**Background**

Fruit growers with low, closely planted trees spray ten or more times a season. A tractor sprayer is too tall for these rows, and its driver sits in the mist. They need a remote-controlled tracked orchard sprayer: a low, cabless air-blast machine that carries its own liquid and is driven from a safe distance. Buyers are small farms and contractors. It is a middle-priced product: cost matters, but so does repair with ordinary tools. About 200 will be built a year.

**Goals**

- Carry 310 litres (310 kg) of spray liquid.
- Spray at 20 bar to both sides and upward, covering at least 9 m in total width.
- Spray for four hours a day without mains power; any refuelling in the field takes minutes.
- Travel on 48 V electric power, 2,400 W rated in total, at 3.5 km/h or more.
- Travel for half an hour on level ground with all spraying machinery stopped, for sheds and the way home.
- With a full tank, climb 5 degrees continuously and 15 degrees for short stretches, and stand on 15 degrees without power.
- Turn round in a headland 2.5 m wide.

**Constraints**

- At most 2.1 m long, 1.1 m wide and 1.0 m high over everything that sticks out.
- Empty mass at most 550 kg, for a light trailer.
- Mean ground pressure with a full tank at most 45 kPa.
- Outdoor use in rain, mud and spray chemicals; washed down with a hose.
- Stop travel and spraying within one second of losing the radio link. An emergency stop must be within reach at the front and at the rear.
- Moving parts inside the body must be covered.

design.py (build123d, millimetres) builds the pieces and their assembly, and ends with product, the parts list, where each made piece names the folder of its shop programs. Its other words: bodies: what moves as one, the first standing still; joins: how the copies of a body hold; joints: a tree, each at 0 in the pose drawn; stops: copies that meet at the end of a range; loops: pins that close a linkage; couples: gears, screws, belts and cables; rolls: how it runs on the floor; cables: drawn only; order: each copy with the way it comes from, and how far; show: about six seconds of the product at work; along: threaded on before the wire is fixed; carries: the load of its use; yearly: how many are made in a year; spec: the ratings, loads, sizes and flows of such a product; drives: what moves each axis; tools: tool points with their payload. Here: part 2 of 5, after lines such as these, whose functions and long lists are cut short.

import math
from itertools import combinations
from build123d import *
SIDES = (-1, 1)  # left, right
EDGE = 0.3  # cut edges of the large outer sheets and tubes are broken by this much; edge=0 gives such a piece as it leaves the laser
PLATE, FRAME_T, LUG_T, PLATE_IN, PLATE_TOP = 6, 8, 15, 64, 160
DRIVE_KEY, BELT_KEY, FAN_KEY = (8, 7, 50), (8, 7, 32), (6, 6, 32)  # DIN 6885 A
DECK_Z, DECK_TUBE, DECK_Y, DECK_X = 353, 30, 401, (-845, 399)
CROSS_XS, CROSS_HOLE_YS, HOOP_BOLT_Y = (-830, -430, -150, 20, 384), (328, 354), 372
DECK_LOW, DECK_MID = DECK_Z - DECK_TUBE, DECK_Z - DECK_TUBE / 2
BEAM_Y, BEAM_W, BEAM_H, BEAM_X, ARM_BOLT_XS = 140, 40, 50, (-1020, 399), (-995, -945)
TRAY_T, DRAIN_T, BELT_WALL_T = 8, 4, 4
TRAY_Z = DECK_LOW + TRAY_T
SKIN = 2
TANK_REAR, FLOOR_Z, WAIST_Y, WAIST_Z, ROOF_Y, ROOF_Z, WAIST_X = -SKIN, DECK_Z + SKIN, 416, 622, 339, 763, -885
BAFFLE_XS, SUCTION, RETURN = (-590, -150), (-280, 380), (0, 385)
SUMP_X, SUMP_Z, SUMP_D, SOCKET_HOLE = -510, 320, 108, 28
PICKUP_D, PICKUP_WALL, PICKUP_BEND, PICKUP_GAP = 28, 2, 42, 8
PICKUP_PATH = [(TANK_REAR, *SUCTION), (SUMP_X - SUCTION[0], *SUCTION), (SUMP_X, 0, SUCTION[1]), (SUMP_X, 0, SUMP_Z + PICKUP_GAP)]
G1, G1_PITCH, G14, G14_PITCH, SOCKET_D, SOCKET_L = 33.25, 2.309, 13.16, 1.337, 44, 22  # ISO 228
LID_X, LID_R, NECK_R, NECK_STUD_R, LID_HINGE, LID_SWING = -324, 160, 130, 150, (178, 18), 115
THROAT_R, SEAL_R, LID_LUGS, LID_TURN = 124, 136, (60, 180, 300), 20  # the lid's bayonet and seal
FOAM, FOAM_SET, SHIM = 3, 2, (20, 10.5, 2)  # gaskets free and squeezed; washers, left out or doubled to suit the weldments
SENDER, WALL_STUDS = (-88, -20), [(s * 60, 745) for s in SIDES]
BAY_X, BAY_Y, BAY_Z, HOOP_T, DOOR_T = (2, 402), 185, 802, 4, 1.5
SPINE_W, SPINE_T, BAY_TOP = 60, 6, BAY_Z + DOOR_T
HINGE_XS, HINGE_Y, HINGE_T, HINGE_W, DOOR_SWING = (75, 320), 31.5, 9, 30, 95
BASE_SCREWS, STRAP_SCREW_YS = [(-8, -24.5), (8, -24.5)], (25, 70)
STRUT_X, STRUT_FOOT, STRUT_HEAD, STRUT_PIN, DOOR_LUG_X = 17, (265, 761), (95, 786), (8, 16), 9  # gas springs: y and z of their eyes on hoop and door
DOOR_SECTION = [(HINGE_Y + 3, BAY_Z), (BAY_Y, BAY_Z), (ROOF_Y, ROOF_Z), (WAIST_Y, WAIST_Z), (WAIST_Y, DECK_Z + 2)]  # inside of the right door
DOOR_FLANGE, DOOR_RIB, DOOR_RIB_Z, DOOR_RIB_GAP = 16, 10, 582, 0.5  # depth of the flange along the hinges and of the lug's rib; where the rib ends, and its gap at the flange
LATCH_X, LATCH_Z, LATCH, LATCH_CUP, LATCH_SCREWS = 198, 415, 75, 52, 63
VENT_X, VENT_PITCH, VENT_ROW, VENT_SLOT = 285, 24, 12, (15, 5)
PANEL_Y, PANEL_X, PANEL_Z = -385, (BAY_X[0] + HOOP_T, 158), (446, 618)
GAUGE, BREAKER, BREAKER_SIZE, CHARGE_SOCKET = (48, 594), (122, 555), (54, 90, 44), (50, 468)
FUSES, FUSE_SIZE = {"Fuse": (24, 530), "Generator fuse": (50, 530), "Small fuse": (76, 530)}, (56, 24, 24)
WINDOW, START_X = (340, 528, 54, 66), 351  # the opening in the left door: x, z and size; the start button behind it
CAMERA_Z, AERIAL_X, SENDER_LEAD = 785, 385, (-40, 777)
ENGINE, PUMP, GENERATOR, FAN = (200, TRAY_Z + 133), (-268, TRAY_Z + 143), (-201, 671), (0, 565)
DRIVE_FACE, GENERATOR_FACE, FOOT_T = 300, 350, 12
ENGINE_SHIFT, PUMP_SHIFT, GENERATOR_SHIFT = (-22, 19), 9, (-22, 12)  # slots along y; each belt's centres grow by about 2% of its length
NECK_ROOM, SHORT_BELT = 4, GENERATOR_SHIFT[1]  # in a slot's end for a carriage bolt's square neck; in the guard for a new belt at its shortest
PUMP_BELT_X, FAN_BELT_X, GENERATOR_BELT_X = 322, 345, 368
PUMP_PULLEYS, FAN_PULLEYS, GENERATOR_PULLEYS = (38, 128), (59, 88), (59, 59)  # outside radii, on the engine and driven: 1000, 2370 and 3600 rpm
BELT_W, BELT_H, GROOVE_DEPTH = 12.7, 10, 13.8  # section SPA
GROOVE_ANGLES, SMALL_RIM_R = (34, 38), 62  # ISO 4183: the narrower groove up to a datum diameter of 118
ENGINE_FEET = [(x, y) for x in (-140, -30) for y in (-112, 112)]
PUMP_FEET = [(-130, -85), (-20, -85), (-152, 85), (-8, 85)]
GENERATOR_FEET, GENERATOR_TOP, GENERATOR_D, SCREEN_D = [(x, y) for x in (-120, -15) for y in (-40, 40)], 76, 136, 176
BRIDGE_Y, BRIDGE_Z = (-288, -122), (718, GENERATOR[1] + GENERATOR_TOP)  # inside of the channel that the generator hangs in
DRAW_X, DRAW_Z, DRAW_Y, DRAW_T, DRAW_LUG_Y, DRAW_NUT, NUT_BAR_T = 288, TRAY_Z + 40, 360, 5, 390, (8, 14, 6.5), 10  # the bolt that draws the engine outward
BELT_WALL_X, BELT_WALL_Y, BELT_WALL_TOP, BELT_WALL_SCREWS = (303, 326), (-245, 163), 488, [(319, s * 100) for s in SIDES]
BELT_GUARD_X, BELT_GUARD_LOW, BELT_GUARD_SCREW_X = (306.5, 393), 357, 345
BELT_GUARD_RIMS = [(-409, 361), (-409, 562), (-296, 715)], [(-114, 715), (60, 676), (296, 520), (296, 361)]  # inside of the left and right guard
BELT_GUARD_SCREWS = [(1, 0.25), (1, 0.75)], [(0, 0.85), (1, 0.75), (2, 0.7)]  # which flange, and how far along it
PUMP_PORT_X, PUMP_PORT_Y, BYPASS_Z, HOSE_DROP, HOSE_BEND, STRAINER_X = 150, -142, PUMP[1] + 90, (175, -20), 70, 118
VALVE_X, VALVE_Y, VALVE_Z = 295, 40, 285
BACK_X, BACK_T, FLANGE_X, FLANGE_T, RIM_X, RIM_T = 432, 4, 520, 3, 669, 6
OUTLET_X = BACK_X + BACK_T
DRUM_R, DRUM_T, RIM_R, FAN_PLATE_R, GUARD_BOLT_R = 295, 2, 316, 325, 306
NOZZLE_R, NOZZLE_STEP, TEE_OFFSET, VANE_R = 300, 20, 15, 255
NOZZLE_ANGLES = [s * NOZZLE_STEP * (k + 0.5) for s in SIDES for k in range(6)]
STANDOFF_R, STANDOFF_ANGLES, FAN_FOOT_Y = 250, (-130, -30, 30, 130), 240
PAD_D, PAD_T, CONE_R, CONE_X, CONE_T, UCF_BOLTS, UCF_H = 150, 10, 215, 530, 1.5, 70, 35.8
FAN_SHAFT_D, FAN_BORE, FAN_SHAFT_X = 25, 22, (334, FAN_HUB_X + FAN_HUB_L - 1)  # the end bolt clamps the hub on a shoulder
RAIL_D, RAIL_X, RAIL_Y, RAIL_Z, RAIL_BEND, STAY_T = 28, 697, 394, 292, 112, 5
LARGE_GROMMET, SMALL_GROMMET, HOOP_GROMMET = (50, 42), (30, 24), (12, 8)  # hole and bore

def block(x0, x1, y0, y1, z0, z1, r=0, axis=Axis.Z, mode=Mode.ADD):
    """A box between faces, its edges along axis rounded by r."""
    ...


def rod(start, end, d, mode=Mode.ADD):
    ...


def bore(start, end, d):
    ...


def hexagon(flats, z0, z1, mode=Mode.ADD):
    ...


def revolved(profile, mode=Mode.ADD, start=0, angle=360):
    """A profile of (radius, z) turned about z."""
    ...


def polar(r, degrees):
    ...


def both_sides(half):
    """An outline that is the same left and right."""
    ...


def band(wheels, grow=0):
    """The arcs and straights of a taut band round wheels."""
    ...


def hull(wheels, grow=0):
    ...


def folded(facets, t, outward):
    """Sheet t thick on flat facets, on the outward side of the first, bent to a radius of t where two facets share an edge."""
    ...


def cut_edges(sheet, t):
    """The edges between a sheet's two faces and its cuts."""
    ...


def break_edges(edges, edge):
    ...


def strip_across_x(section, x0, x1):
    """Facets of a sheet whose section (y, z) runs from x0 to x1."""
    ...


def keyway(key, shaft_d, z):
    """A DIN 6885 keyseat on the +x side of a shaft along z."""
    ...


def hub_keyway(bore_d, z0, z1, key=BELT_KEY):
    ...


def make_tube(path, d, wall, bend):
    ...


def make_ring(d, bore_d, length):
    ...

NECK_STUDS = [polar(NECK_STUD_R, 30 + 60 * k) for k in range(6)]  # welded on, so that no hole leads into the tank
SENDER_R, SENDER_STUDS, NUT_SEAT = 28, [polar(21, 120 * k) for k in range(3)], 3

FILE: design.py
def make_sump():
    return make_ring(SUMP_D, SUMP_D - 2 * SKIN, DECK_Z - SUMP_Z)


def make_sump_floor():
    return make_ring(SUMP_D, SOCKET_HOLE, SKIN)


def make_pickup_pipe():
    return make_tube(PICKUP_PATH, PICKUP_D, PICKUP_WALL, PICKUP_BEND)


def make_baffle():
    with BuildPart() as baffle:
        with BuildSketch(Plane.YZ):
            Polygon(*both_sides([(WAIST_Y - 60, FLOOR_Z), (WAIST_Y, FLOOR_Z + 60), (WAIST_Y, WAIST_Z - 10), (WAIST_Y - 30, WAIST_Z + 20)]), align=None)
            with Locations((0, FLOOR_Z)):
                Circle(50, mode=Mode.SUBTRACT)
            with Locations((SUCTION[0], FLOOR_Z)):
                SlotCenterToCenter(2 * (SUCTION[1] - FLOOR_Z), PICKUP_D + 0.2, rotation=90, mode=Mode.SUBTRACT)
            with Locations((0, 540)):
                with GridLocations(145, 0, 5, 1):
                    Circle(45, mode=Mode.SUBTRACT)
        extrude(amount=SKIN)
    return baffle.part


TANK_FOOT_T = 3


def make_tank_foot():
    with BuildPart() as foot:
        top = DECK_TUBE / 2
        folded([[(0, -22, -16), (0, 22, -16), (0, 22, top), (0, -22, top)], [(0, -22, top), (0, 22, top), (40, 22, top), (40, -22, top)]], TANK_FOOT_T, (1, 0, 0))
        bore((0, 0, 0), (TANK_FOOT_T, 0, 0), 10)
    return foot.part


def make_tank_socket():  # G1
    return make_ring(SOCKET_D, G1, SOCKET_L)


def make_lid_neck():
    """Flange, spigot, bayonet grooves and hinge lugs of the bought lid; origin on its gasket."""
    x, z = LID_HINGE
    with BuildPart() as neck:
        revolved([(THROAT_R - 6, -20), (NECK_R + 5, -20), (NECK_R + 5, 0), (LID_R, 0), (LID_R, 8), (SEAL_R + 2, 8), (SEAL_R + 2, 9.5), (SEAL_R, 9.5), (SEAL_R, 8),
                  (NECK_R + 2, 8), (NECK_R + 2, 9.5), (NECK_R, 9.5), (NECK_R, 8), (THROAT_R, 8), (THROAT_R, -12), (THROAT_R - 6, -12)])
        for lug in LID_LUGS:
            for top, start in ((2, -9), (9, LID_TURN - 9)):
                revolved([(THROAT_R - 1, -3), (NECK_R - 0.5, -3), (NECK_R - 0.5, top), (THROAT_R - 1, top)], Mode.SUBTRACT, lug + start, LID_TURN + 9 - start)
        block(LID_R - 6, x + 28, -36, 36, 0, 5, 4)
        for s in SIDES:
            block(x - 11, x + 11, s * 25.5, s * 36, 0, z + 10, 4, Axis.Y)
        with BuildSketch(Plane.XZ):  # the heel that the open arm leans on
            face = Vector(x, z) + Vector(polar(13, 90 - LID_SWING))
            top = face + Vector(polar(16, 180 - LID_SWING))
            Polygon((x + 12, 0), (x + 28, 0), (x + 28, top.Y), (top.X, top.Y), (face.X, face.Y), align=None)
        extrude(amount=20, both=True)
        bore((x, -36, z), (x, 36, z), 5.92)
        for u, v in NECK_STUDS:
            bore((u, v, 0), (u, v, 8), 6)
            bore((u, v, NUT_SEAT), (u, v, 8), 13)
    return neck.part


def make_lid_seal():
    return make_ring(2 * SEAL_R, 2 * NECK_R + 4, FOAM)


def make_gasket(d, hole, studs):
    with BuildPart() as gasket:
        add(make_ring(d, hole, FOAM))
        with Locations(studs):
            Cylinder(3.3, 4 * FOAM, mode=Mode.SUBTRACT)
    return gasket.part


def make_lid():
    """Lid with a raised boss and two arched grips; it turns under its arm, and three ramped lugs draw it onto the seal."""
    with BuildPart() as lid:
        revolved([(0, 10), (LID_R - 2, 10), (LID_R - 2, 15), (LID_R - 8, 18), (0, 18)])
        revolved([(0, 18), (72, 18), (62, 32), (0, 32)])
        with BuildSketch(Plane.XZ.offset(-26)):
            Polygon((-138, 18), (-50, 18), (-50, 32), (-112, 32), align=None)
        extrude(amount=52)
        block(-140, -100, -19, 19, 20, 29, mode=Mode.SUBTRACT)
        for s in SIDES:
            with BuildSketch(Plane.XZ.offset(s * 108)):
                Ellipse(60, 38)
                with Locations((0, -16)):
                    Rectangle(120, 66, mode=Mode.SUBTRACT)
            extrude(amount=9, both=True)
        add([Rot(0, 0, -turn) * Solid.make_box(80, 50, 21, Plane((0, -25, 19))) for turn in (0, LID_TURN)], mode=Mode.SUBTRACT)
        bore((0, 0, 19), (0, 0, 40), 51)
        rod((0, 0, 19), (0, 0, 28), 20)
        revolved([(THROAT_R - 7, -2), (THROAT_R - 3, -2), (THROAT_R - 3, 10), (THROAT_R - 7, 10)])
        ramp = Face(Wire.make_polygon([(THROAT_R - 5, y, z) for y, z in ((-13, -2), (13, -2), (13, 2), (7, 2), (-13, -1.2))]))
        add([Rot(0, 0, lug) * Solid.extrude(ramp, (8.5, 0, 0)) for lug in LID_LUGS])
    return lid.part


def make_lid_arm():
    x, z = LID_HINGE
    with BuildPart() as arm:
        block(0, x, -25, 25, 19, z + 13)
        rod((0, 0, 19), (0, 0, z + 13), 50)
        bore((0, 0, 19), (0, 0, 28.5), 20.3)
        rod((x, -25, z), (x, 25, z), 25)
        block(60, 110, -12, 12, z + 13, z + 17, 4)
        bore((x, -25, z), (x, 25, z), 6.3)
    return arm.part


def make_basket():
    with BuildPart() as basket:
        revolved([(0, -170), (100, -170), (THROAT_R - 7, -12), (THROAT_R - 0.5, -12), (THROAT_R - 0.5, -9), (THROAT_R - 9, -9), (98.5, -168), (0, -168)])
        with Locations((0, 0, -169)):
            with GridLocations(22, 0, 7, 1):
                Box(12, 120, 4, mode=Mode.SUBTRACT)
    return basket.part


def make_sender():
    with BuildPart() as sender:
        revolved([(0, -380), (12 / 2, -380), (12 / 2, -70), (10, -70), (10, 0), (SENDER_R, 0), (SENDER_R, NUT_SEAT), (11, NUT_SEAT), (11, 16), (14, 16), (14, 25), (0, 27)])
        for u, v in SENDER_STUDS:
            bore((u, v, 0), (u, v, NUT_SEAT), 6)
        bore((0, 0, -30), (0, 0, 12), 6)
        for z in (-30, 12):
            bore((0, -15, z), (0, 15, z), 5)
    return sender.part


# ---------------------------------------------------------------- power bay

def round_fan(r, degrees):
    """(y, z) from the fan's axis, the angle counted from the top toward the right."""
    return polar(r, 90 - degrees)


HOOP_HALF = [(WAIST_Y, DECK_Z), (WAIST_Y, WAIST_Z - 3), (ROOF_Y - 1, ROOF_Z - 1), (BAY_Y, BAY_Z - 1), (SPINE_W / 2, BAY_Z - 1), (SPINE_W / 2, BAY_TOP - SPINE_T)]
HOOP_FOOT, CAMERA_SCREW_Y = 30, 14


def make_front_hoop(edge=EDGE):
    """Its top shows as the step behind the tank's roof; bolted to the tank's wall, it braces the bay against the fan's weight."""
    x, leg = BAY_X[0], WAIST_Y - 70
    window = [(leg, DECK_Z), (leg, WAIST_Z - 10), (ROOF_Y - 50, ROOF_Z - 35)]
    outline = window[::-1] + HOOP_HALF
    feet = [[(x, s * leg, DECK_Z), (x, s * WAIST_Y, DECK_Z), (x + HOOP_FOOT, s * WAIST_Y, DECK_Z), (x + HOOP_FOOT, s * leg, DECK_Z)] for s in SIDES]
    with BuildPart() as hoop:
        folded([[(x, y, z) for y, z in both_sides(outline)], *feet], HOOP_T, (1, 0, 0))
        break_edges(cut_edges(hoop.part, HOOP_T), edge)
        for s in SIDES:
            bore((CROSS_XS[3], s * HOOP_BOLT_Y, DECK_Z), (CROSS_XS[3], s * HOOP_BOLT_Y, DECK_Z + HOOP_T), 10)
            bore((x, s * CAMERA_SCREW_Y, CAMERA_Z), (x + HOOP_T, s * CAMERA_SCREW_Y, CAMERA_Z), 4.5)
        for holes, d in ((((0, CAMERA_Z), SENDER_LEAD), HOOP_GROMMET[0]), (WALL_STUDS, 10), (both_sides([STRUT_FOOT]), 5)):
            for y, z in holes:
                bore((x, y, z), (x + HOOP_T, y, z), d)
    return hoop.part


def make_rear_hoop(edge=EDGE):
    x = BAY_X[1]
    foot = [(x, -WAIST_Y, DECK_Z), (x, WAIST_Y, DECK_Z), (x - HOOP_FOOT, WAIST_Y, DECK_Z), (x - HOOP_FOOT, -WAIST_Y, DECK_Z)]
    with BuildPart() as hoop:
        folded([[(x, y, z) for y, z in both_sides(HOOP_HALF)], foot], HOOP_T, (-1, 0, 0))
        with BuildSketch(Plane.YZ.offset(x)):
            with Locations(FAN):
                Circle(FAN_PULLEYS[1] + 8)
            with Locations(GENERATOR):
                Circle(48)  # a new belt goes round the pulley's end through this hole
            with Locations((215, 690)):  # the engine's hot air leaves here and by the doors' vents
                RectangleRounded(170, 100, 30)
        extrude(amount=-HOOP_T, mode=Mode.SUBTRACT)
        break_edges(cut_edges(hoop.part, HOOP_T), edge)
        for s in SIDES:
            bore((CROSS_XS[4], s * HOOP_BOLT_Y, DECK_Z), (CROSS_XS[4], s * HOOP_BOLT_Y, DECK_Z + HOOP_T), 10)
    return hoop.part


def make_spine(edge=EDGE):
    with BuildPart() as spine:
        block(*BAY_X, -SPINE_W / 2 + 0.2, SPINE_W / 2 - 0.2, -SPINE_T, 0)
        break_edges(spine.faces().filter_by(Axis.Z).edges(), edge)
        with Locations([(x + u, s * (HINGE_Y + y)) for x in HINGE_XS for s in SIDES for u, y in BASE_SCREWS]):
            Cylinder(2, 20, mode=Mode.SUBTRACT)
        bore((AERIAL_X, 0, -SPINE_T), (AERIAL_X, 0, 0), 6)
    return spine.part


GAUGE_SCREWS, BREAKER_SCREWS, BUTTON_HOLE = [(-31, 0), (31, 0)], [(0, -53), (0, 53)], 22.4


def make_panel():
    with BuildPart() as panel:
        with BuildSketch():
            with Locations((sum(PANEL_X) / 2, sum(PANEL_Z) / 2)):
                Rectangle(PANEL_X[1] - PANEL_X[0], PANEL_Z[1] - PANEL_Z[0])
            with Locations(CHARGE_SOCKET):
                Circle(BUTTON_HOLE / 2, mode=Mode.SUBTRACT)
            holders = [(centre, (14, 44), [p[::-1] for p in eared((0, 0), FUSE_SIZE[0])]) for centre in FUSES.values()]
            for centre, cutout, screws in ((GAUGE, (49, 27), GAUGE_SCREWS), (BREAKER, (BREAKER_SIZE[0] + 1, BREAKER_SIZE[1] + 1), BREAKER_SCREWS), *holders):
                with Locations(centre):
                    Rectangle(*cutout, mode=Mode.SUBTRACT)
                    with Locations(screws):
                        Circle(2, mode=Mode.SUBTRACT)
        extrude(amount=-HOOP_T)
    return panel.part


def make_generator_bridge():
    """A channel from hoop to hoop; the generator hangs under its slots, and its bolts are reached from above."""
    (y0, y1), (low, top) = BRIDGE_Y, BRIDGE_Z
    with BuildPart() as bridge:
        folded(strip_across_x([(y0, low), (y0, top), (y1, top), (y1, low)], BAY_X[0] + HOOP_T, BAY_X[1] - HOOP_T), HOOP_T, (0, -1, 0))
        with BuildSketch(Plane.XY.offset(top)):
            with Locations([(GENERATOR_FACE + x, GENERATOR[0] + y + sum(GENERATOR_SHIFT) / 2) for x, y in GENERATOR_FEET]):
                SlotCenterToCenter(GENERATOR_SHIFT[1] - GENERATOR_SHIFT[0], 9, rotation=90)
        extrude(amount=HOOP_T, mode=Mode.SUBTRACT)
    return bridge.part


def make_belt_wall():
    """The part of the belt guard that stands between the shafts of pump and engine."""
    (x, toe), (y0, y1) = BELT_WALL_X, BELT_WALL_Y
    heel = [(x, y0, TRAY_Z), (x, y1, TRAY_Z)]
    with BuildPart() as wall:
        folded([[*heel, (x, y1, BELT_WALL_TOP), (x, y0, BELT_WALL_TOP)], [*heel, (toe, y1, TRAY_Z), (toe, y0, TRAY_Z)]], BELT_WALL_T, (1, 0, 0))
        for centre in BELT_WALL_SCREWS:
            bore((*centre, TRAY_Z), (*centre, TRAY_Z + BELT_WALL_T), 7)
    return wall.part


def guard_seats(i):
    """Where the screws pass the flanges of the left (0) or right (1) belt guard; z points out."""
    rim = [Vector(BELT_GUARD_SCREW_X, y, z) for y, z in BELT_GUARD_RIMS[i]]
    return [Plane(rim[k] + (rim[k + 1] - rim[k]) * share, x_dir=(1, 0, 0), z_dir=Vector(1, 0, 0).cross(rim[k + 1] - rim[k])) for k, share in BELT_GUARD_SCREWS[i]]


def make_belt_guard(i, edge):
    """A face ahead of the pulleys, with flanges back to the rear hoop; it slides out to its side. edge: the rest of the face's outline."""
    rim, back = [Vector(BELT_GUARD_X[0], y, z) for y, z in BELT_GUARD_RIMS[i]], Vector(BELT_GUARD_X[1] - BELT_GUARD_X[0], 0, 0)
    folds = [(a + (b - a).normalized() * 4, b - (b - a).normalized() * 4) for a, b in zip(rim, rim[1:])]
    face = [p for fold in folds for p in fold] + [(BELT_GUARD_X[0], y, z) for y, z in edge]
    with BuildPart() as guard:
        folded([face, *([a, b, b + back, a + back] for a, b in folds)], DOOR_T, (-1, 0, 0))
        with BuildSketch(Plane.YZ.offset(BELT_GUARD_X[0])):
            with Locations((GENERATOR[0] + (SHORT_BELT + GENERATOR_SHIFT[0]) / 2, GENERATOR[1])):
                SlotCenterToCenter(SHORT_BELT - GENERATOR_SHIFT[0], GENERATOR_D + 6)
        extrude(amount=-DOOR_T, mode=Mode.SUBTRACT)
        for seat in guard_seats(i):
            bore(seat.origin - seat.z_dir, seat.origin + seat.z_dir * 2 * DOOR_T, 7.5)
        if i == 0:
            bore((START_X, rim[0].Y, WINDOW[1]), (START_X, rim[0].Y - DOOR_T, WINDOW[1]), BUTTON_HOLE)
    return guard.part


SHAFT_ROOM, GUARD_GAP = 16, 2


def make_left_belt_guard():
    top, sill, seam, leg = BELT_GUARD_RIMS[0][-1][1] - 3, BELT_WALL_TOP + GUARD_GAP, GENERATOR[0] - GUARD_GAP / 2, BELT_WALL_Y[0] - GUARD_GAP
    y, z = PUMP[0] - PUMP_SHIFT - SHAFT_ROOM, PUMP[1] - SHAFT_ROOM
    return make_belt_guard(0, [(seam, top), (seam, sill), (y, sill), (y, z), (leg, z), (leg, BELT_GUARD_LOW), (BELT_GUARD_RIMS[0][0][0] + 8, BELT_GUARD_LOW)])


def make_right_belt_guard():
    top, sill, seam, leg = BELT_GUARD_RIMS[1][0][1] - 6, BELT_WALL_TOP + GUARD_GAP, GENERATOR[0] + GUARD_GAP / 2, BELT_WALL_Y[1] + GUARD_GAP
    y, z = ENGINE[0] + ENGINE_SHIFT[1] + SHAFT_ROOM, ENGINE[1] - SHAFT_ROOM
    return make_belt_guard(1, [(BELT_GUARD_RIMS[1][-1][0] - 8, BELT_GUARD_LOW), (leg, BELT_GUARD_LOW), (leg, z), (y, z), (y, sill), (seam, sill), (seam, top)])


def make_guard_lug():
    with BuildPart() as lug:
        block(-15, BAY_X[1] - HOOP_T - BELT_GUARD_SCREW_X, -18, 18, -PLATE, 0)
        bore((0, 0, -PLATE), (0, 0, 0), 6)
    return lug.part


def vent_slots(columns, first):
    """Staggered rows of slots down a facet; columns gives the number in each row."""
    return [(VENT_X + (k - (n - 1) / 2) * VENT_PITCH, first + row * VENT_ROW) for row, n in enumerate(columns) for k in range(n)]


WAIST_FOLD, SLOPE_L = math.degrees(math.atan2(WAIST_Y - ROOF_Y, ROOF_Z - WAIST_Z)), math.hypot(WAIST_Y - ROOF_Y, ROOF_Z - WAIST_Z)
FOLD_SETBACK = DOOR_T * math.tan(math.radians(WAIST_FOLD / 2))
EXHAUST_W, EXHAUST_H, EXHAUST_DOWN = 66, 128, 115  # the opening runs across the waist fold


def make_door(side, openings):
    """Gull-wing door; openings are holes (facet, x, distance down the facet, width, height)."""
    section = [(side * y, z) for y, z in DOOR_SECTION]
    top, *skin = strip_across_x(section, *BAY_X)
    flange, = strip_across_x([section[0], (section[0][0], BAY_Z - DOOR_FLANGE)], DOOR_LUG_X, sum(BAY_X) - DOOR_LUG_X)  # folded down between the hoops
    facets = [Plane((0, *a), x_dir=(1, 0, 0), z_dir=Vector(1, 0, 0).cross(Vector(0, *b) - Vector(0, *a))) for a, b in zip(section, section[1:])]
    corners = [(LATCH_X + u * LATCH_SCREWS / 2, WAIST_Z - LATCH_Z + v * LATCH_SCREWS / 2) for u in SIDES for v in SIDES]
    vents = {1: vent_slots((4, 5, 6, 7, 6, 7, 6, 7, 6, 7, 6), 20), 2: vent_slots((7, 6, 7, 6, 7, 6, 7, 6, 7, 6, 5), 16)}
    with BuildPart() as door:
        folded([[top[0], *flange[:2], *top[1:]], *skin, flange], DOOR_T, (0, 0, 1))
        for facet, plane in enumerate(facets):
            here = [o[1:] for o in openings if o[0] == facet]
            clear = lambda u, v: all(math.hypot(max(abs(u - x) - 5, 0), max(abs(v - d) - (h - w) / 2, 0)) > w / 2 + 6 for x, d, w, h in here)
            with BuildSketch(plane):
                if facet in vents:
                    with Locations([p for p in vents[facet] if clear(*p)]):
                        SlotOverall(*VENT_SLOT)
                for x, down, w, h in here:
                    with Locations((x, down)):
                        SlotOverall(h, w, rotation=90) if side > 0 else RectangleRounded(w, h, h / 4)
                if here:  # openings end where the flat ends
                    with Locations((0, FOLD_SETBACK)):
                        Rectangle(BAY_X[1], (SLOPE_L if facet == 2 else WAIST_Z - DECK_Z) - 2 * FOLD_SETBACK, align=Align.MIN, mode=Mode.INTERSECT)
                if facet == 0:
                    with Locations([(x, HINGE_Y + y - DOOR_SECTION[0][0]) for x in HINGE_XS for y in STRAP_SCREW_YS]):
                        Circle(2.25)
                if facet == 3:
                    with Locations((LATCH_X, WAIST_Z - LATCH_Z)):
                        RectangleRounded(LATCH_CUP + 0.6, LATCH_CUP + 0.6, 8)
                    with Locations(corners):
                        Circle(2.25)
            extrude(amount=2 * DOOR_T, both=True, mode=Mode.SUBTRACT)
    return door.part


def door_edges(door):
    """A door's cut edges, all but the two ends of its flange."""
    return [e for e in cut_edges(door, DOOR_T) if abs(e.center().Y) > DOOR_SECTION[0][0] + 2 * DOOR_T or e.length > DOOR_FLANGE]


def make_left_door(edge=EDGE):
    with BuildPart() as door:
        add(make_door(-1, [(3, WINDOW[0], WAIST_Z - WINDOW[1], *WINDOW[2:])]))
        break_edges(door_edges(door.part), edge)
    return door.part


def make_right_door(edge=EDGE):
    past = SLOPE_L - FOLD_SETBACK - EXHAUST_DOWN
    half = math.sqrt((EXHAUST_W / 2) ** 2 - (past - (EXHAUST_H - EXHAUST_W) / 2) ** 2)
    y, z = WAIST_Y - DOOR_T, WAIST_Z - FOLD_SETBACK  # the fold's axis
    with BuildPart() as door:
        add(make_door(1, [(2, VENT_X, EXHAUST_DOWN, EXHAUST_W, EXHAUST_H), (3, VENT_X, FOLD_SETBACK - past, EXHAUST_W, EXHAUST_H), (3, 52, 79, 56, 120)]))
        with BuildSketch(Plane.YZ.offset(VENT_X)):
            Polygon((y, z), (y + 6, z), tuple(Vector(y, z) + Vector(polar(6, WAIST_FOLD)))[:2], align=None)
        extrude(amount=half, both=True, mode=Mode.SUBTRACT)
        break_edges([e for e in door_edges(door.part) if (e.center() - Vector(VENT_X, WAIST_Y, WAIST_Z)).length > half + 1], edge)  # all but the exhaust opening's lower lip
    return door.part


def make_hinge_base():
    """Origin on the pin; y points along the strap."""
    with BuildPart() as base:
        block(-HINGE_W / 2, HINGE_W / 2, -HINGE_Y + 1.5, -8, -HINGE_T, 0)
        for s in SIDES:
            block(s * 8.2, s * HINGE_W / 2, -9, -2, -6, 0)
            rod((s * 8.2, 0, 0), (s * HINGE_W / 2, 0, 0), 12)
        for x, y in BASE_SCREWS:
            bore((x, y, -HINGE_T), (x, y, 0), 4.5)
            bore((x, y, -4), (x, y, 0), 7.6)
    return base.part


def make_hinge_strap():
    with BuildPart() as strap:
        with BuildSketch(Plane.XY.offset(-HINGE_T)):
            Polygon((-HINGE_W / 2, 7), (HINGE_W / 2, 7), (9, 86), (-9, 86), align=None)
        extrude(amount=HINGE_T)
        block(-8, 8, 0, 8, -6, 0)
        rod((-8, 0, 0), (8, 0, 0), 12)
        for y in STRAP_SCREW_YS:
            bore((0, y, -HINGE_T), (0, y, -1.5), 4)
    return strap.part


def strut_length(swing):
    pin = Vector(HINGE_Y, BAY_TOP + HINGE_T)
    return (pin + (Vector(STRUT_HEAD) - pin).rotate(Axis.Z, swing) - Vector(STRUT_FOOT)).length


# The gas spring's stroke ends the door's swing, where it lifts with 13 N m against 5 of weight; past its dead centre it holds the door shut
STRUT_STROKE, STRUT_GLAND = strut_length(DOOR_SWING) - strut_length(0), 106

def strut_eye(face_x, z):
    start, end = (face_x - STRUT_X + 0.2, 0, z), (face_x - STRUT_X + STRUT_PIN[1] - 0.2, 0, z)
    rod(start, end, 14)
    bore(start, end, STRUT_PIN[0] + 0.1)


def make_gas_spring():
    with BuildPart() as tube:
        revolved([(0, 5), (3, 5), (3, 12), (7.5, 14), (7.5, STRUT_GLAND + 12), (3.05, STRUT_GLAND + 12), (3.05, STRUT_GLAND), (6.05, STRUT_GLAND), (6.05, 20), (0, 20)])
        strut_eye(BAY_X[0] + HOOP_T, 0)
    return tube.part


def make_gas_spring_rod():
    with BuildPart() as piston:
        top = STRUT_GLAND - STRUT_STROKE
        revolved([(0, top - 6), (6, top - 6), (6, top), (3, top), (3, strut_length(0) - 5), (0, strut_length(0) - 5)])
        strut_eye(DOOR_LUG_X + HOOP_T, strut_length(0))
    return piston.part


def make_strut_screw():
    d, length = STRUT_PIN
    with BuildPart() as screw:
        revolved([(0, -5), (2.5, -5), (2.5, 0), (d / 2, 0), (d / 2, length), (6.5, length), (6.5, length + 5), (0, length + 5)])
        hexagon(4, length + 2, length + 5, Mode.SUBTRACT)
    return screw.part


def make_door_lug(edge=EDGE):
    """The gas spring's lug runs on as a rib, from the door's flange to below its waist. It is welded to the flange and stitch welded to the skin."""
    start, rise = DOOR_SECTION[0][0] + DOOR_RIB_GAP, BAY_Z - DOOR_RIB - STRUT_HEAD[1]
    with BuildPart() as lug:
        with BuildSketch() as outline:
            Polygon((0, BAY_Z), (0, DECK_Z), *DOOR_SECTION[:0:-1], align=None)
            offset(amount=-DOOR_RIB, mode=Mode.SUBTRACT)
            Polygon((start, BAY_Z), (start, WAIST_Z), (WAIST_Y - 2 * DOOR_RIB, WAIST_Z), (WAIST_Y - HOOP_T, DOOR_RIB_Z), (WAIST_Y, DOOR_RIB_Z), (WAIST_Y, BAY_Z), align=None, mode=Mode.INTERSECT)
            fillet([v for v in outline.vertices() if (round(v.X, 3), round(v.Y, 3)) in [(start, BAY_Z), *DOOR_SECTION]], 2 * DOOR_T)
            with Locations(STRUT_HEAD):
                Polygon(*both_sides([(12, -10), (52, rise)]), align=None)
        extrude(amount=HOOP_T / 2, both=True)
        break_edges(cut_edges(lug.part, HOOP_T), edge)
        with Locations(STRUT_HEAD):
            Hole(2.5)
    return lug.part


LATCH_CORNERS = [(u * LATCH_SCREWS / 2, v * LATCH_SCREWS / 2) for u in SIDES for v in SIDES]
LATCH_DEPTH = 18


def make_latch_cup():
    """Origin on the door's outer face; z points out."""
    with BuildPart() as cup:
        with BuildSketch() as flange:
            with BuildLine():
                for k in range(4):
                    SagittaArc(polar(LATCH / math.sqrt(2), 90 * k + 45), polar(LATCH / math.sqrt(2), 90 * k - 45), 3)
            make_face()
            fillet(flange.vertices(), 7)
        extrude(amount=6)
        block(-LATCH_CUP / 2, LATCH_CUP / 2, -LATCH_CUP / 2, LATCH_CUP / 2, -LATCH_DEPTH, 0, 8)
        block(-23, 23, -23, 23, 3 - LATCH_DEPTH, 6, 8, mode=Mode.SUBTRACT)
        block(14, 22, -15, -9, -LATCH_DEPTH - 4, -LATCH_DEPTH)  # the cam's stops
        block(-15, -9, 14, 22, -LATCH_DEPTH - 4, -LATCH_DEPTH)
        bore((0, 0, -LATCH_DEPTH), (0, 0, 0), 12.2)
        for u, v in LATCH_CORNERS:
            bore((u, v, 0), (u, v, 5.2), 4)
    return cup.part


def make_latch_handle():
    """T-handle with a key lock, and a square for the cam; x points down."""
    with BuildPart() as handle:
        rod((0, 0, -LATCH_DEPTH - 1), (0, 0, 0), 12)
        rod((0, 0, 3.1 - LATCH_DEPTH), (0, 0, -4), 22)
        block(-20, 20, -6, 6, -6, 5, 4)
        rod((0, 0, -4), (0, 0, 6), 17)
        block(-4, 4, -1, 1, 3, 6, mode=Mode.SUBTRACT)
        block(-4, 4, -4, 4, -LATCH_DEPTH - 3.8, -LATCH_DEPTH - 1)
        bore((0, 0, -LATCH_DEPTH - 4), (0, 0, -LATCH_DEPTH + 6), 4)
    return handle.part


def make_latch_cam():
    with BuildPart() as cam:
        block(-10, 52, -9, 9, -LATCH_DEPTH - 4, -LATCH_DEPTH - 1, 5)
        block(-4.05, 4.05, -4.05, 4.05, -LATCH_DEPTH - 4, 0, mode=Mode.SUBTRACT)
    return cam.part


def make_camera():
    with BuildPart() as camera:
        block(-22, 22, -17, 17, 0, 20, 3)
        revolved([(15, 20), (15, 25), (11, 25), (10, 21), (0, 22), (0, 20)])
        for s in SIDES:
            bore((s * CAMERA_SCREW_Y, 0, 0), (s * CAMERA_SCREW_Y, 0, 8), 4)
    return camera.part


def make_aerial():
    with BuildPart() as aerial:
        revolved([(0, -8), (3, -8), (3, 0), (7, 0), (7, 8), (4, 10), (3, 38), (0, 39)])
    return aerial.part


def make_panel_device(w, h, depth, proud, screws):
    """A gauge or breaker with a bezel, screwed to the panel from the front."""
    with BuildPart() as device:
        block(-w / 2, w / 2, -h / 2, h / 2, -depth, 0)
        reach = [max(size / 2 + 3, abs(s) + 6) for size, s in zip((w, h), screws[0])]
        block(-reach[0], reach[0], -reach[1], reach[1], 0, 3, 2)
        block(-w / 2 + 4, w / 2 - 4, -9, 9, 3, proud, 2)
        for u, v in screws:
            bore((u, v, 0), (u, v, 3), 4.5)
    return device.part


def make_button(head_d, head_h):  # head and body drawn as one
    with BuildPart() as button:
        revolved([(0, -42), (9, -42), (9, -18), (11, -18), (11, 0), (14.5, 0), (14.5, 2), (9, 2), (9, 0.7 * head_h), (head_d / 2, 0.75 * head_h), (head_d / 2 - 2, 0.95 * head_h), (0, head_h)])
    return button.part


# ---------------------------------------------------------------- engine, pump, generator; origins where the shafts leave them

ENGINE_BASE, PUMP_BASE = TRAY_Z - ENGINE[1], TRAY_Z - PUMP[1]


def make_engine():
    """One cylinder and a balancer shaft; it is bolted down hard, against the pull of its belts."""
    with BuildPart() as engine:
        block(-200, 0, -98, 98, ENGINE_BASE + FOOT_T, 108, 36, Axis.X)
        block(-160, -10, -128, 128, ENGINE_BASE, ENGINE_BASE + FOOT_T, 14)
        rod((-200, 0, 0), (-262, 0, 0), 244)  # blower housing
        rod((-262, 0, 0), (-295, 0, 0), 208)
        rod((-295, 0, 0), (-320, 0, 0), SCREEN_D)  # air screen
        block(-260, -210, 100, 160, 30, 110, 6)  # switch box with the run and start relays
        rod((-200, 112, -55), (-100, 112, -55), 66)  # starter motor
        with Locations(Pos(-85, 0, 0) * Rot(65, 0, 0)):  # the inclined cylinder with its fins and valve cover
            Box(100, 100, 270, align=(Align.CENTER, Align.CENTER, Align.MIN))
            with Locations([(0, 0, z) for z in range(125, 250, 15)]):
                Box(124, 124, 5)
            with Locations((0, 0, 280)):
                Box(84, 84, 30)
        block(-130, -2, -268, -135, 172, 262, 22, Axis.X)  # silencer
        block(-160, -2, -123, -121, 110, 266)  # its heat shield
        rod((-60, -215, 120), (-60, -215, 180), 36)
        rod((VENT_X - DRIVE_FACE, -140, 205), (VENT_X - DRIVE_FACE, 200, 205), 24)  # tail pipe, out through the door
        bore((VENT_X - DRIVE_FACE, 100, 205), (VENT_X - DRIVE_FACE, 200, 205), 21)
        block(-265, -165, -262, -140, 150, 262, 20)  # air cleaner
        rod((-190, -200, 160), (-120, -200, 100), 44)
        block(-262, -85, -110, 126, 134, 258, 28, Axis.X)  # fuel tank
        block(-200, -90, -50, 50, 100, 140)
        rod((-155, -20, 258), (-155, -20, 280), 62)
        bore((-80, 0, 0), (0, 0, 0), FAN_SHAFT_D + 0.2)
        for x, y in ENGINE_FEET:
            bore((x, y, ENGINE_BASE), (x, y, ENGINE_BASE + FOOT_T), 11)
    return engine.part


def make_nut_bar():
    """It lies on the engine's inboard foot, whose bolts are turned from under the tray."""
    with BuildPart() as bar:
        (x0, y), (x1, _) = ENGINE_FEET[::2]
        block(x0 - 16, x1 + 16, y - 15, y + 15, 0, NUT_BAR_T, 5)
        with Locations(ENGINE_FEET[::2]):
            Cylinder(5, 4 * NUT_BAR_T, mode=Mode.SUBTRACT)
    return bar.part


def make_draw_plate():
    """It lies under the nuts of the engine's outboard foot; the draw bolt pulls on it and tightens all three belts."""
    x0, x1, y, z = DRIVE_FACE + ENGINE_FEET[1][0] - 16, DRAW_X + 14, ENGINE[0] + ENGINE_FEET[1][1] - 15, TRAY_Z + FOOT_T
    heel = [(x1, DRAW_Y, z), (x1 - 70, DRAW_Y, z)]
    with BuildPart() as plate:
        folded([[(x0, y, z), (x1, y, z), *heel, (x1 - 70, DRAW_Y - 16, z), (x0, y + 30, z)], [*heel, (x1 - 70, DRAW_Y, DRAW_Z + 15), (x1, DRAW_Y, DRAW_Z + 15)]], DRAW_T, (0, 0, 1))
        with Locations([(DRIVE_FACE + u, ENGINE[0] + v, z) for u, v in ENGINE_FEET[1::2]]):
            Cylinder(5.5, 4 * DRAW_T, mode=Mode.SUBTRACT)
        bore((DRAW_X, DRAW_Y, DRAW_Z), (DRAW_X, DRAW_Y - DRAW_T, DRAW_Z), 10.5)
    return plate.part


def make_keyed_shaft(inside, length, key_z):
    """The 25 mm shaft end of a bought machine, along z."""
    with BuildPart() as shaft:
        rod((0, 0, -inside), (0, 0, length), FAN_SHAFT_D)
        keyway(BELT_KEY, FAN_SHAFT_D, key_z)
    return shaft.part


SUCTION_HOSE, DRAIN_HOSE, PRESSURE_HOSE, SPRAY_HOSE, FERRULE = (34, 25), (27, 19), (21, 13), (14, 8), 14  # outside and bore; depth of a crimp
INLET_X, OUTLET_Y = 176, PUMP_PORT_Y + 44


def ferrule(mouth, inward, hose):
    """A crimp sleeve that takes a hose's end."""
    mouth, inward = Vector(mouth), Vector(inward).normalized()
    rod(mouth, mouth + inward * (FERRULE + 6), hose[0] + 4)
    bore(mouth, mouth + inward * FERRULE, hose[0])


def make_pump():
    y, front, out = PUMP_PORT_Y - PUMP[0], PUMP_PORT_X - DRIVE_FACE, HOSE_DROP[0] - DRIVE_FACE
    low, back = SUCTION[1] - PUMP[1], BYPASS_Z - PUMP[1]
    with BuildPart() as pump:
        block(front, 0, -68, 65, -62, 66, 30, Axis.X)  # crankcase
        block(-135, -15, -45, 45, PUMP_BASE, -55)
        block(-145, -5, -102, 102, PUMP_BASE, PUMP_BASE + FOOT_T, 10)
        block(-164, 2, 68, 102, PUMP_BASE, PUMP_BASE + FOOT_T, 10)
        rod((-75, -10, 66), (-75, -10, 82), 26)  # oil filler
        for x in (-118, -79, -40):  # three plungers with their grease cups
            rod((x, 60, 0), (x, y, 0), 36)
            rod((x, 88, 0), (x, 88, 44), 18)
        block(front, 0, y - 26, y + 26, -45, 45, 8, Axis.X)  # valve chest
        rod((-55, y, 45), (-55, y, 112), 52)  # air chamber
        rod((out, y, 45), (out, y, 150), 32)  # regulator
        rod((out, y, back), (front, y, back), 25)
        rod((out, y - 12, 128), (out, y - 30, 128), 50)  # gauge
        rod((-85, y, -45), (-85, y, low - 19), 38)
        rod((-85, y, low), (INLET_X - DRIVE_FACE + FERRULE, y, low), 38)
        ferrule((INLET_X - DRIVE_FACE, y, low), (1, 0, 0), SUCTION_HOSE)
        bore((INLET_X - DRIVE_FACE, y, low), (-85, y, low), SUCTION_HOSE[1])
        bore((-85, y, low), (-85, y, 10), SUCTION_HOSE[1])
        ferrule((front - FERRULE - 4, y, back), (1, 0, 0), PRESSURE_HOSE)
        ferrule((out, OUTLET_Y - PUMP[0], 0), (0, -1, 0), PRESSURE_HOSE)
        bore((out, y, -10), (out, y, back + 10), 16)
        for start, end in (((front - 5, y, back), (out, y, back)), ((-85, y, 0), (out, y, 0)), ((out, OUTLET_Y - PUMP[0], 0), (out, y, 0))):
            bore(start, end, PRESSURE_HOSE[1])
        bore((-60, 0, 0), (0, 0, 0), FAN_SHAFT_D + 0.2)
        for u, v in PUMP_FEET:
            bore((u, v, PUMP_BASE), (u, v, PUMP_BASE + FOOT_T), 11)
    return pump.part


def make_generator():
    with BuildPart() as generator:
        rod((-140, 0, 0), (0, 0, 0), GENERATOR_D)
        for x in range(-102, -50, 14):
            rod((x, 0, 0), (x + 7, 0, 0), GENERATOR_D + 12)
        block(-165, -140, -40, 40, -35, 35, 6, Axis.X)  # rectifier and regulator
        for x, y in GENERATOR_FEET:
            block(x - 12, x + 12, y - 14, y + 14, 30, GENERATOR_TOP, 4)
            bore((x, y, GENERATOR_TOP - 18), (x, y, GENERATOR_TOP), 8)
        bore((-60, 0, 0), (0, 0, 0), FAN_SHAFT_D + 0.2)
    return generator.part


def flank_slope(r):
    return math.tan(math.radians(GROOVE_ANGLES[r > SMALL_RIM_R] / 2))


def groove(r, z):
    """An ISO 4183 groove for an SPA belt, in a rim of radius r."""
    floor = BELT_W / 2 - GROOVE_DEPTH * flank_slope(r)
    return [(r, z - BELT_W / 2), (r - GROOVE_DEPTH, z - floor), (r - GROOVE_DEPTH, z + floor), (r, z + BELT_W / 2)]


PULLEY_RIM, PULLEY_BOSS, BOSS_R, BELT_STEP = 11, 15, 24, FAN_BELT_X - PUMP_BELT_X
ENGINE_RIMS, FAN_RIMS = (PUMP_PULLEYS[0], FAN_PULLEYS[0], GENERATOR_PULLEYS[0]), FAN_PULLEYS[1:]
ENGINE_BOSS, FAN_BOSS = 0, BELT_STEP + PULLEY_BOSS
SCREW_WELL_D, SCREW_WELL_R = 8.4, 30  # the way down to the engine pulley's set screw, and the radius at which its thread begins


def pulley_length(rims, boss):
    return (len(rims) - 1) * BELT_STEP + PULLEY_RIM + boss


def set_screw_z(rims, boss=PULLEY_BOSS):
    """At the end of the boss or, where there is none, between the last two grooves."""
    return pulley_length(rims, boss) - PULLEY_BOSS / 2 if boss else (len(rims) - 1.5) * BELT_STEP


def make_pulley(rims, boss=PULLEY_BOSS, web=False):
    """z = 0 in the first groove; a set screw bears on the key."""
    end, screw_z = pulley_length(rims, boss), set_screw_z(rims, boss)
    with BuildPart() as pulley:
        outline = [(rims[0], -PULLEY_RIM)]
        for k, r in enumerate(rims):
            outline += groove(r, k * BELT_STEP) + [(r, k * BELT_STEP + PULLEY_RIM)] + [(n, k * BELT_STEP + PULLEY_RIM) for n in rims[k + 1:k + 2] if n != r]
        if boss:
            outline += [(BOSS_R, end - boss), (BOSS_R, end)]
        revolved([*outline, (FAN_SHAFT_D / 2, end), (FAN_SHAFT_D / 2, -PULLEY_RIM)])
        if web:
            for s in SIDES:
                revolved([(BOSS_R + 4, s * 4), (rims[0] - 20, s * 4), (rims[0] - 17, s * 12), (BOSS_R + 1, s * 12)], Mode.SUBTRACT)
            with PolarLocations(68, 5):
                Cylinder(28, 30, mode=Mode.SUBTRACT)
        hub_keyway(FAN_SHAFT_D, -PULLEY_RIM, end)
        bore((FAN_SHAFT_D / 2, 0, screw_z), (rims[-1], 0, screw_z), 8)
    return pulley.part


def make_engine_pulley():
    """Pump, fan and generator each have a groove; new belts pass between its end and the rear hoop."""
    screw_z = set_screw_z(ENGINE_RIMS, ENGINE_BOSS)
    with BuildPart() as pulley:
        add(make_pulley(ENGINE_RIMS, ENGINE_BOSS))
        for s in SIDES:  # a blind twin balances the set screw's well
            bore((s * SCREW_WELL_R, 0, screw_z), (s * (ENGINE_RIMS[-1] + 1), 0, screw_z), SCREW_WELL_D)
    return pulley.part


def make_fan_pulley():
    """Its boss reaches back to the bearing, between the two runs of the generator's belt."""
    return make_pulley(FAN_RIMS, FAN_BOSS)


def make_belt(driver, driven, radii):
    wheels = [(*driver, radii[0]), (*driven, radii[1])]
    inner = BELT_W / 2 - BELT_H * flank_slope(max(radii))  # drawn all round as it lies in its larger pulley
    with BuildPart() as belt:
        for grow, mode in ((0, Mode.ADD), (-BELT_H, Mode.SUBTRACT)):
            extrude(hull(wheels, grow), amount=BELT_W / 2, both=True, mode=mode)
        for s in SIDES:
            flank = [Pos(0, 0, s * z) * Wire(band(wheels, grow)) for z, grow in ((inner, -BELT_H), (BELT_W / 2, 0))]
            add(Solid.make_loft(flank, ruled=True), mode=Mode.SUBTRACT)
    return belt.part


# ---------------------------------------------------------------- plumbing

G1_L = 16
VALVE_BODY = 60


def make_ball_valve():  # drawn open and in one piece; its lever shuts it in a quarter turn
    with BuildPart() as valve:
        rod((0, 0, -G1_L), (0, 0, VALVE_BODY + G1_L), G1)
        hexagon(38, 0, VALVE_BODY)
        rod((0, 0, 12), (0, 0, VALVE_BODY - 12), 46)
        rod((0, 0, VALVE_BODY / 2), (38, 0, VALVE_BODY / 2), 14)
        block(36, 42, -9, 9, VALVE_BODY / 2 - 10, VALVE_BODY / 2 + 60, 2)
        bore((0, 0, -G1_L), (0, 0, VALVE_BODY + G1_L), SUCTION_HOSE[1])
    return valve.part


STRAINER_INLET, STRAINER_MOUTH = SOCKET_L + VALVE_BODY - STRAINER_X, 48


def make_strainer():
    with BuildPart() as strainer:
        rod((0, -30, 0), (0, 30, 0), 56)
        rod((0, -30, 0), (0, -44, 0), 60)
        rod((0, -44, 0), (0, -100, 0), 50)
        rod((STRAINER_INLET, 0, 0), (0, 0, 0), SOCKET_D)
        ferrule((0, STRAINER_MOUTH, 0), (0, -1, 0), SUCTION_HOSE)
        bore((STRAINER_INLET, 0, 0), (STRAINER_INLET + G1_L + 2, 0, 0), G1)
        bore((STRAINER_INLET, 0, 0), (0, 0, 0), SUCTION_HOSE[1])
        bore((0, -95, 0), (0, 0, 0), 36)
        bore((0, 0, 0), (0, STRAINER_MOUTH, 0), SUCTION_HOSE[1])
    return strainer.part


ELBOW_H, ELBOW_REACH = 26, 38


def make_agitator():
    """The regulator's surplus sweeps the tank's floor through an 8 mm jet."""
    with BuildPart() as jet:
        rod((0, 0, -G1_L), (0, 0, 0), G1)
        rod((0, 0, -130), (0, 0, 0), 20)
        hexagon(38, 0, 10)
        rod((0, 0, 0), (0, 0, ELBOW_H + 14), 28)
        rod((0, 0, ELBOW_H), (20, 0, ELBOW_H), 21)
        ferrule((ELBOW_REACH, 0, ELBOW_H), (-1, 0, 0), PRESSURE_HOSE)
        bore((0, 0, -120), (0, 0, ELBOW_H + 9), 15)
        bore((0, 0, ELBOW_H), (ELBOW_REACH, 0, ELBOW_H), PRESSURE_HOSE[1])
        bore((0, 0, -130), (0, 0, 0), 8)
    return jet.part


SUMP_SOCKET_Z = SUMP_Z - SKIN - SOCKET_L
DRAIN_X, DRAIN_Z, TAP_TAIL = BEAM_X[0] - DRAIN_T, SUMP_SOCKET_Z - ELBOW_H, G1_L + FERRULE + 6
DRAIN_HOSE_X = (DRAIN_X + TAP_TAIL - FERRULE, SUMP_X - ELBOW_REACH + FERRULE)


def make_drain_elbow():
    with BuildPart() as elbow:
        rod((0, 0, -G1_L), (0, 0, 0), G1)
        hexagon(38, 0, 10)
        rod((0, 0, 0), (0, 0, ELBOW_H + 15), 30)
        rod((0, 0, ELBOW_H), (20, 0, ELBOW_H), 26)
        ferrule((ELBOW_REACH, 0, ELBOW_H), (-1, 0, 0), DRAIN_HOSE)
        bore((0, 0, -G1_L), (0, 0, ELBOW_H + 11), 22)
        bore((0, 0, ELBOW_H), (ELBOW_REACH, 0, ELBOW_H), DRAIN_HOSE[1])
    return elbow.part


def make_drain_tap():  # drawn shut and in one piece; its lever opens it in a quarter turn
    """Origin on its plate; z points forward and x up."""
    with BuildPart() as tap:
        rod((0, 0, -G1_L), (0, 0, 0), G1)
        ferrule((0, 0, -TAP_TAIL), (0, 0, 1), DRAIN_HOSE)
        hexagon(41, 0, 10)
        rod((0, 0, 10), (0, 0, 66), 38)
        rod((0, 0, 50), (-45, 0, 50), 25)  # spout
        rod((0, 0, 26), (32, 0, 26), 12)
        block(30, 36, -70, 10, 17, 35, 2)
        bore((0, 0, -TAP_TAIL), (0, 0, 14), DRAIN_HOSE[1])
        bore((8, 0, 50), (-45, 0, 50), DRAIN_HOSE[1])
    return tap.part


VALVE_REACH = 43


def make_section_valves():  # drawn open, as they are when spraying
    """One inlet, and a solenoid valve for each half of the nozzle ring."""
    with BuildPart() as valves:
        block(-25, 25, -65, 65, -15, 15, 4)
        ferrule((-VALVE_REACH, HOSE_DROP[1], 0), (1, 0, 0), PRESSURE_HOSE)
        for s in SIDES:
            rod((0, s * VALVE_Y, -15), (0, s * VALVE_Y, -62), 38)
            rod((0, s * VALVE_Y / 2, 15), (0, s * VALVE_Y / 2, DECK_LOW - VALVE_Z), 16)
            bore((0, s * VALVE_Y / 2, DECK_LOW - VALVE_Z - 16), (0, s * VALVE_Y / 2, DECK_LOW - VALVE_Z), 6)
            ferrule((VALVE_REACH, s * VALVE_Y, 0), (-1, 0, 0), SPRAY_HOSE)
            bore((0, s * VALVE_Y, 0), (VALVE_REACH, s * VALVE_Y, 0), SPRAY_HOSE[1])
        bore((-VALVE_REACH, HOSE_DROP[1], 0), (0, HOSE_DROP[1], 0), PRESSURE_HOSE[1])
        bore((0, -VALVE_Y - 8, 0), (0, VALVE_Y + 8, 0), 14)
    return valves.part


def make_hose(path, hose, bend):
    return make_tube(path, hose[0], (hose[0] - hose[1]) / 2, bend)


def make_suction_hose():
    y, z = SUCTION
    return make_hose([(STRAINER_X, y + STRAINER_MOUTH - FERRULE, z), (STRAINER_X, PUMP_PORT_Y, z), (INLET_X + FERRULE, PUMP_PORT_Y, z)], SUCTION_HOSE, 55)


def make_pressure_hose():
    x, y = HOSE_DROP
    return make_hose([(x, OUTLET_Y - FERRULE, PUMP[1]), (x, y, PUMP[1]), (x, y, VALVE_Z), (VALVE_X - VALVE_REACH + FERRULE, y, VALVE_Z)], PRESSURE_HOSE, HOSE_BEND)


ELBOW_TURN = math.degrees(math.atan2(BYPASS_Z - RETURN[1], PUMP_PORT_Y - RETURN[0]))


def make_return_hose():
    x, (y, z) = SOCKET_L + ELBOW_H, polar(ELBOW_REACH - FERRULE, ELBOW_TURN)
    return make_hose([(PUMP_PORT_X - 4, PUMP_PORT_Y, BYPASS_Z), (x, PUMP_PORT_Y, BYPASS_Z), (x, RETURN[0] + y, RETURN[1] + z)], PRESSURE_HOSE, HOSE_BEND)


TEE_X, TEE_REACH, TEE_STUD, TEE_NUT = BACK_X - TEE_OFFSET, 28, 22, (G14, 19, 7)
LINK_L = 2 * NOZZLE_R * math.sin(math.radians(NOZZLE_STEP / 2)) - 2 * (TEE_REACH - FERRULE)


def ring_point(degrees):
    y, z = round_fan(NOZZLE_R, degrees)
    return Vector(TEE_X, FAN[0] + y, FAN[1] + z)


def make_feed_hose(side):
    tee = ring_point(side * NOZZLE_ANGLES[-1])
    down = (ring_point(side * (NOZZLE_ANGLES[-1] + NOZZLE_STEP)) - tee).normalized()
    path = [(VALVE_X + VALVE_REACH - FERRULE, side * VALVE_Y, VALVE_Z), (TEE_X, side * VALVE_Y, VALVE_Z), tee + down * ((VALVE_Z - tee.Z) / down.Z), tee + down * (TEE_REACH - FERRULE)]
    return make_hose(path, SPRAY_HOSE, 45)


def make_tee():
    """Origin on the back plate's front face; x points away from the fan's axis, z through the plate."""
    with BuildPart() as tee:
        centre, arms = Vector(0, 0, -TEE_OFFSET), [Vector(polar(1, s * (90 + NOZZLE_STEP / 2))) for s in SIDES]
        block(-9.5, 9.5, -10, 10, -TEE_OFFSET - 9.5, 0, 3)
        rod((0, 0, 0), (0, 0, TEE_STUD), G14)
        for arm in arms:
            ferrule(centre + arm * TEE_REACH, -arm, SPRAY_HOSE)
        for arm in arms:
            bore(centre + arm * 2, centre + arm * TEE_REACH, SPRAY_HOSE[1])
        bore((0, 0, -TEE_OFFSET - 5), (0, 0, TEE_STUD), 9)
    return tee.part


def make_end_plug():
    with BuildPart() as plug:
        rod((0, 0, 0), (0, 0, FERRULE + 3), SPRAY_HOSE[0])
    return plug.part


NOZZLE_HEAD, NOZZLE_WASHER = 42, (13, 8, 2)
UNION_Z = (10, TEE_STUD - BACK_T + 0.8 * NOZZLE_WASHER[2])


def make_nozzle():  # body and union nut drawn as one
    """Two-headed brass body; the outer head sprays through a 1.2 mm ceramic tip. It is aimed, and its union nut then draws it onto the washer."""
    with BuildPart() as nozzle:
        hexagon(19, UNION_Z[0], 22)
        revolved([(0, 22), (7.5, 22), (7.5, 24), (14, 26), (14, 29), (12, 31), (12, 53), (7, 55), (7, 60), (0, 60)])
        rod((-24, 0, NOZZLE_HEAD), (24, 0, NOZZLE_HEAD), 15)
        for s in SIDES:
            with BuildSketch(Plane.YZ.offset(s * 25)):
                with Locations((0, NOZZLE_HEAD)):
                    RegularPolygon(11.5, 6)
            extrude(amount=6, both=True)
        bore((0, 0, 0), (0, 0, UNION_Z[1]), G14)
        bore((0, 0, 0), (0, 0, NOZZLE_HEAD + 5), 8)
        bore((0, 0, NOZZLE_HEAD), (28, 0, NOZZLE_HEAD), 6)
        bore((0, 0, NOZZLE_HEAD), (32, 0, NOZZLE_HEAD), 1.2)
    return nozzle.part


# ---------------------------------------------------------------- fan; x and y of its plates are the product's y and z

UCF_HOLES = [(u * UCF_BOLTS / 2, v * UCF_BOLTS / 2) for u in SIDES for v in SIDES]
GUARD_BOLTS = [round_fan(GUARD_BOLT_R, 45 * k) for k in range(8)]


def fan_plate_outline():
    with BuildSketch() as outline:
        Circle(FAN_PLATE_R)
        Polygon(*both_sides([(FAN_PLATE_R - 1, -20), (FAN_PLATE_R - 1, DECK_Z - FAN[1]), (FAN_FOOT_Y + 15, RAIL_Z - 12 - FAN[1])])[::-1], align=None)
    return outline.sketch


def make_back_plate(edge=EDGE):
    with BuildPart() as plate:
        with BuildSketch():
            add(fan_plate_outline())
            Circle(22, mode=Mode.SUBTRACT)
            with Locations(UCF_HOLES + [round_fan(STANDOFF_R, a) for a in STANDOFF_ANGLES]):
                Circle(5.5, mode=Mode.SUBTRACT)
            with Locations([round_fan(NOZZLE_R, a) for a in NOZZLE_ANGLES]):
                Circle(6.8, mode=Mode.SUBTRACT)
        extrude(amount=BACK_T)
        break_edges([e for face in plate.faces().filter_by(Axis.Z) for e in face.outer_wire().edges()], edge)
    return plate.part


def make_outlet_flange(edge=EDGE):
    with BuildPart() as flange:
        with BuildSketch():
            add(fan_plate_outline())
            Circle(DRUM_R, mode=Mode.SUBTRACT)
        extrude(amount=FLANGE_T)
        break_edges(flange.faces().filter_by(Axis.Z).edges(), edge)
    return flange.part


def make_shell(r, length, start, angle):
    """Sheet rolled to an inside radius r."""
    with BuildPart() as shell:
        with BuildSketch(Plane.XZ.rotated((0, 0, start))):
            with Locations((r, 0)):
                Rectangle(DRUM_T, length, align=Align.MIN)
        revolve(axis=Axis.Z, revolution_arc=angle)
        chamfer([e for e in shell.edges() if e.length > 2 * DRUM_T], EDGE)
    return shell.part


DRUM_SHELL = (DRUM_R, RIM_X - FLANGE_X - FLANGE_T, -89.95, 359.9)  # its welded seam lies at the bottom
BLANK_SHELL = (DRUM_R + 5, FLANGE_X - OUTLET_X, -149.7, 119.4)  # closes the outlet toward the ground


def make_drum():
    return make_shell(*DRUM_SHELL)


def make_outlet_blank():
    return make_shell(*BLANK_SHELL)


def make_rim(edge=EDGE):
    with BuildPart() as rim:
        add(make_ring(2 * RIM_R, 2 * DRUM_R, RIM_T))
        break_edges(rim.faces().filter_by(Axis.Z).edges(), edge)
        with Locations(GUARD_BOLTS):
            Cylinder(3, 20, mode=Mode.SUBTRACT)
    return rim.part


def make_vane():
    with BuildPart() as vane:
        block(VANE_R, FAN_PLATE_R - 2, -1.5, 1.5, 0, FLANGE_X - OUTLET_X)
    return vane.part


CONE_H, CONE_HOLE, CONE_TOP = CONE_X - OUTLET_X, 112, 72
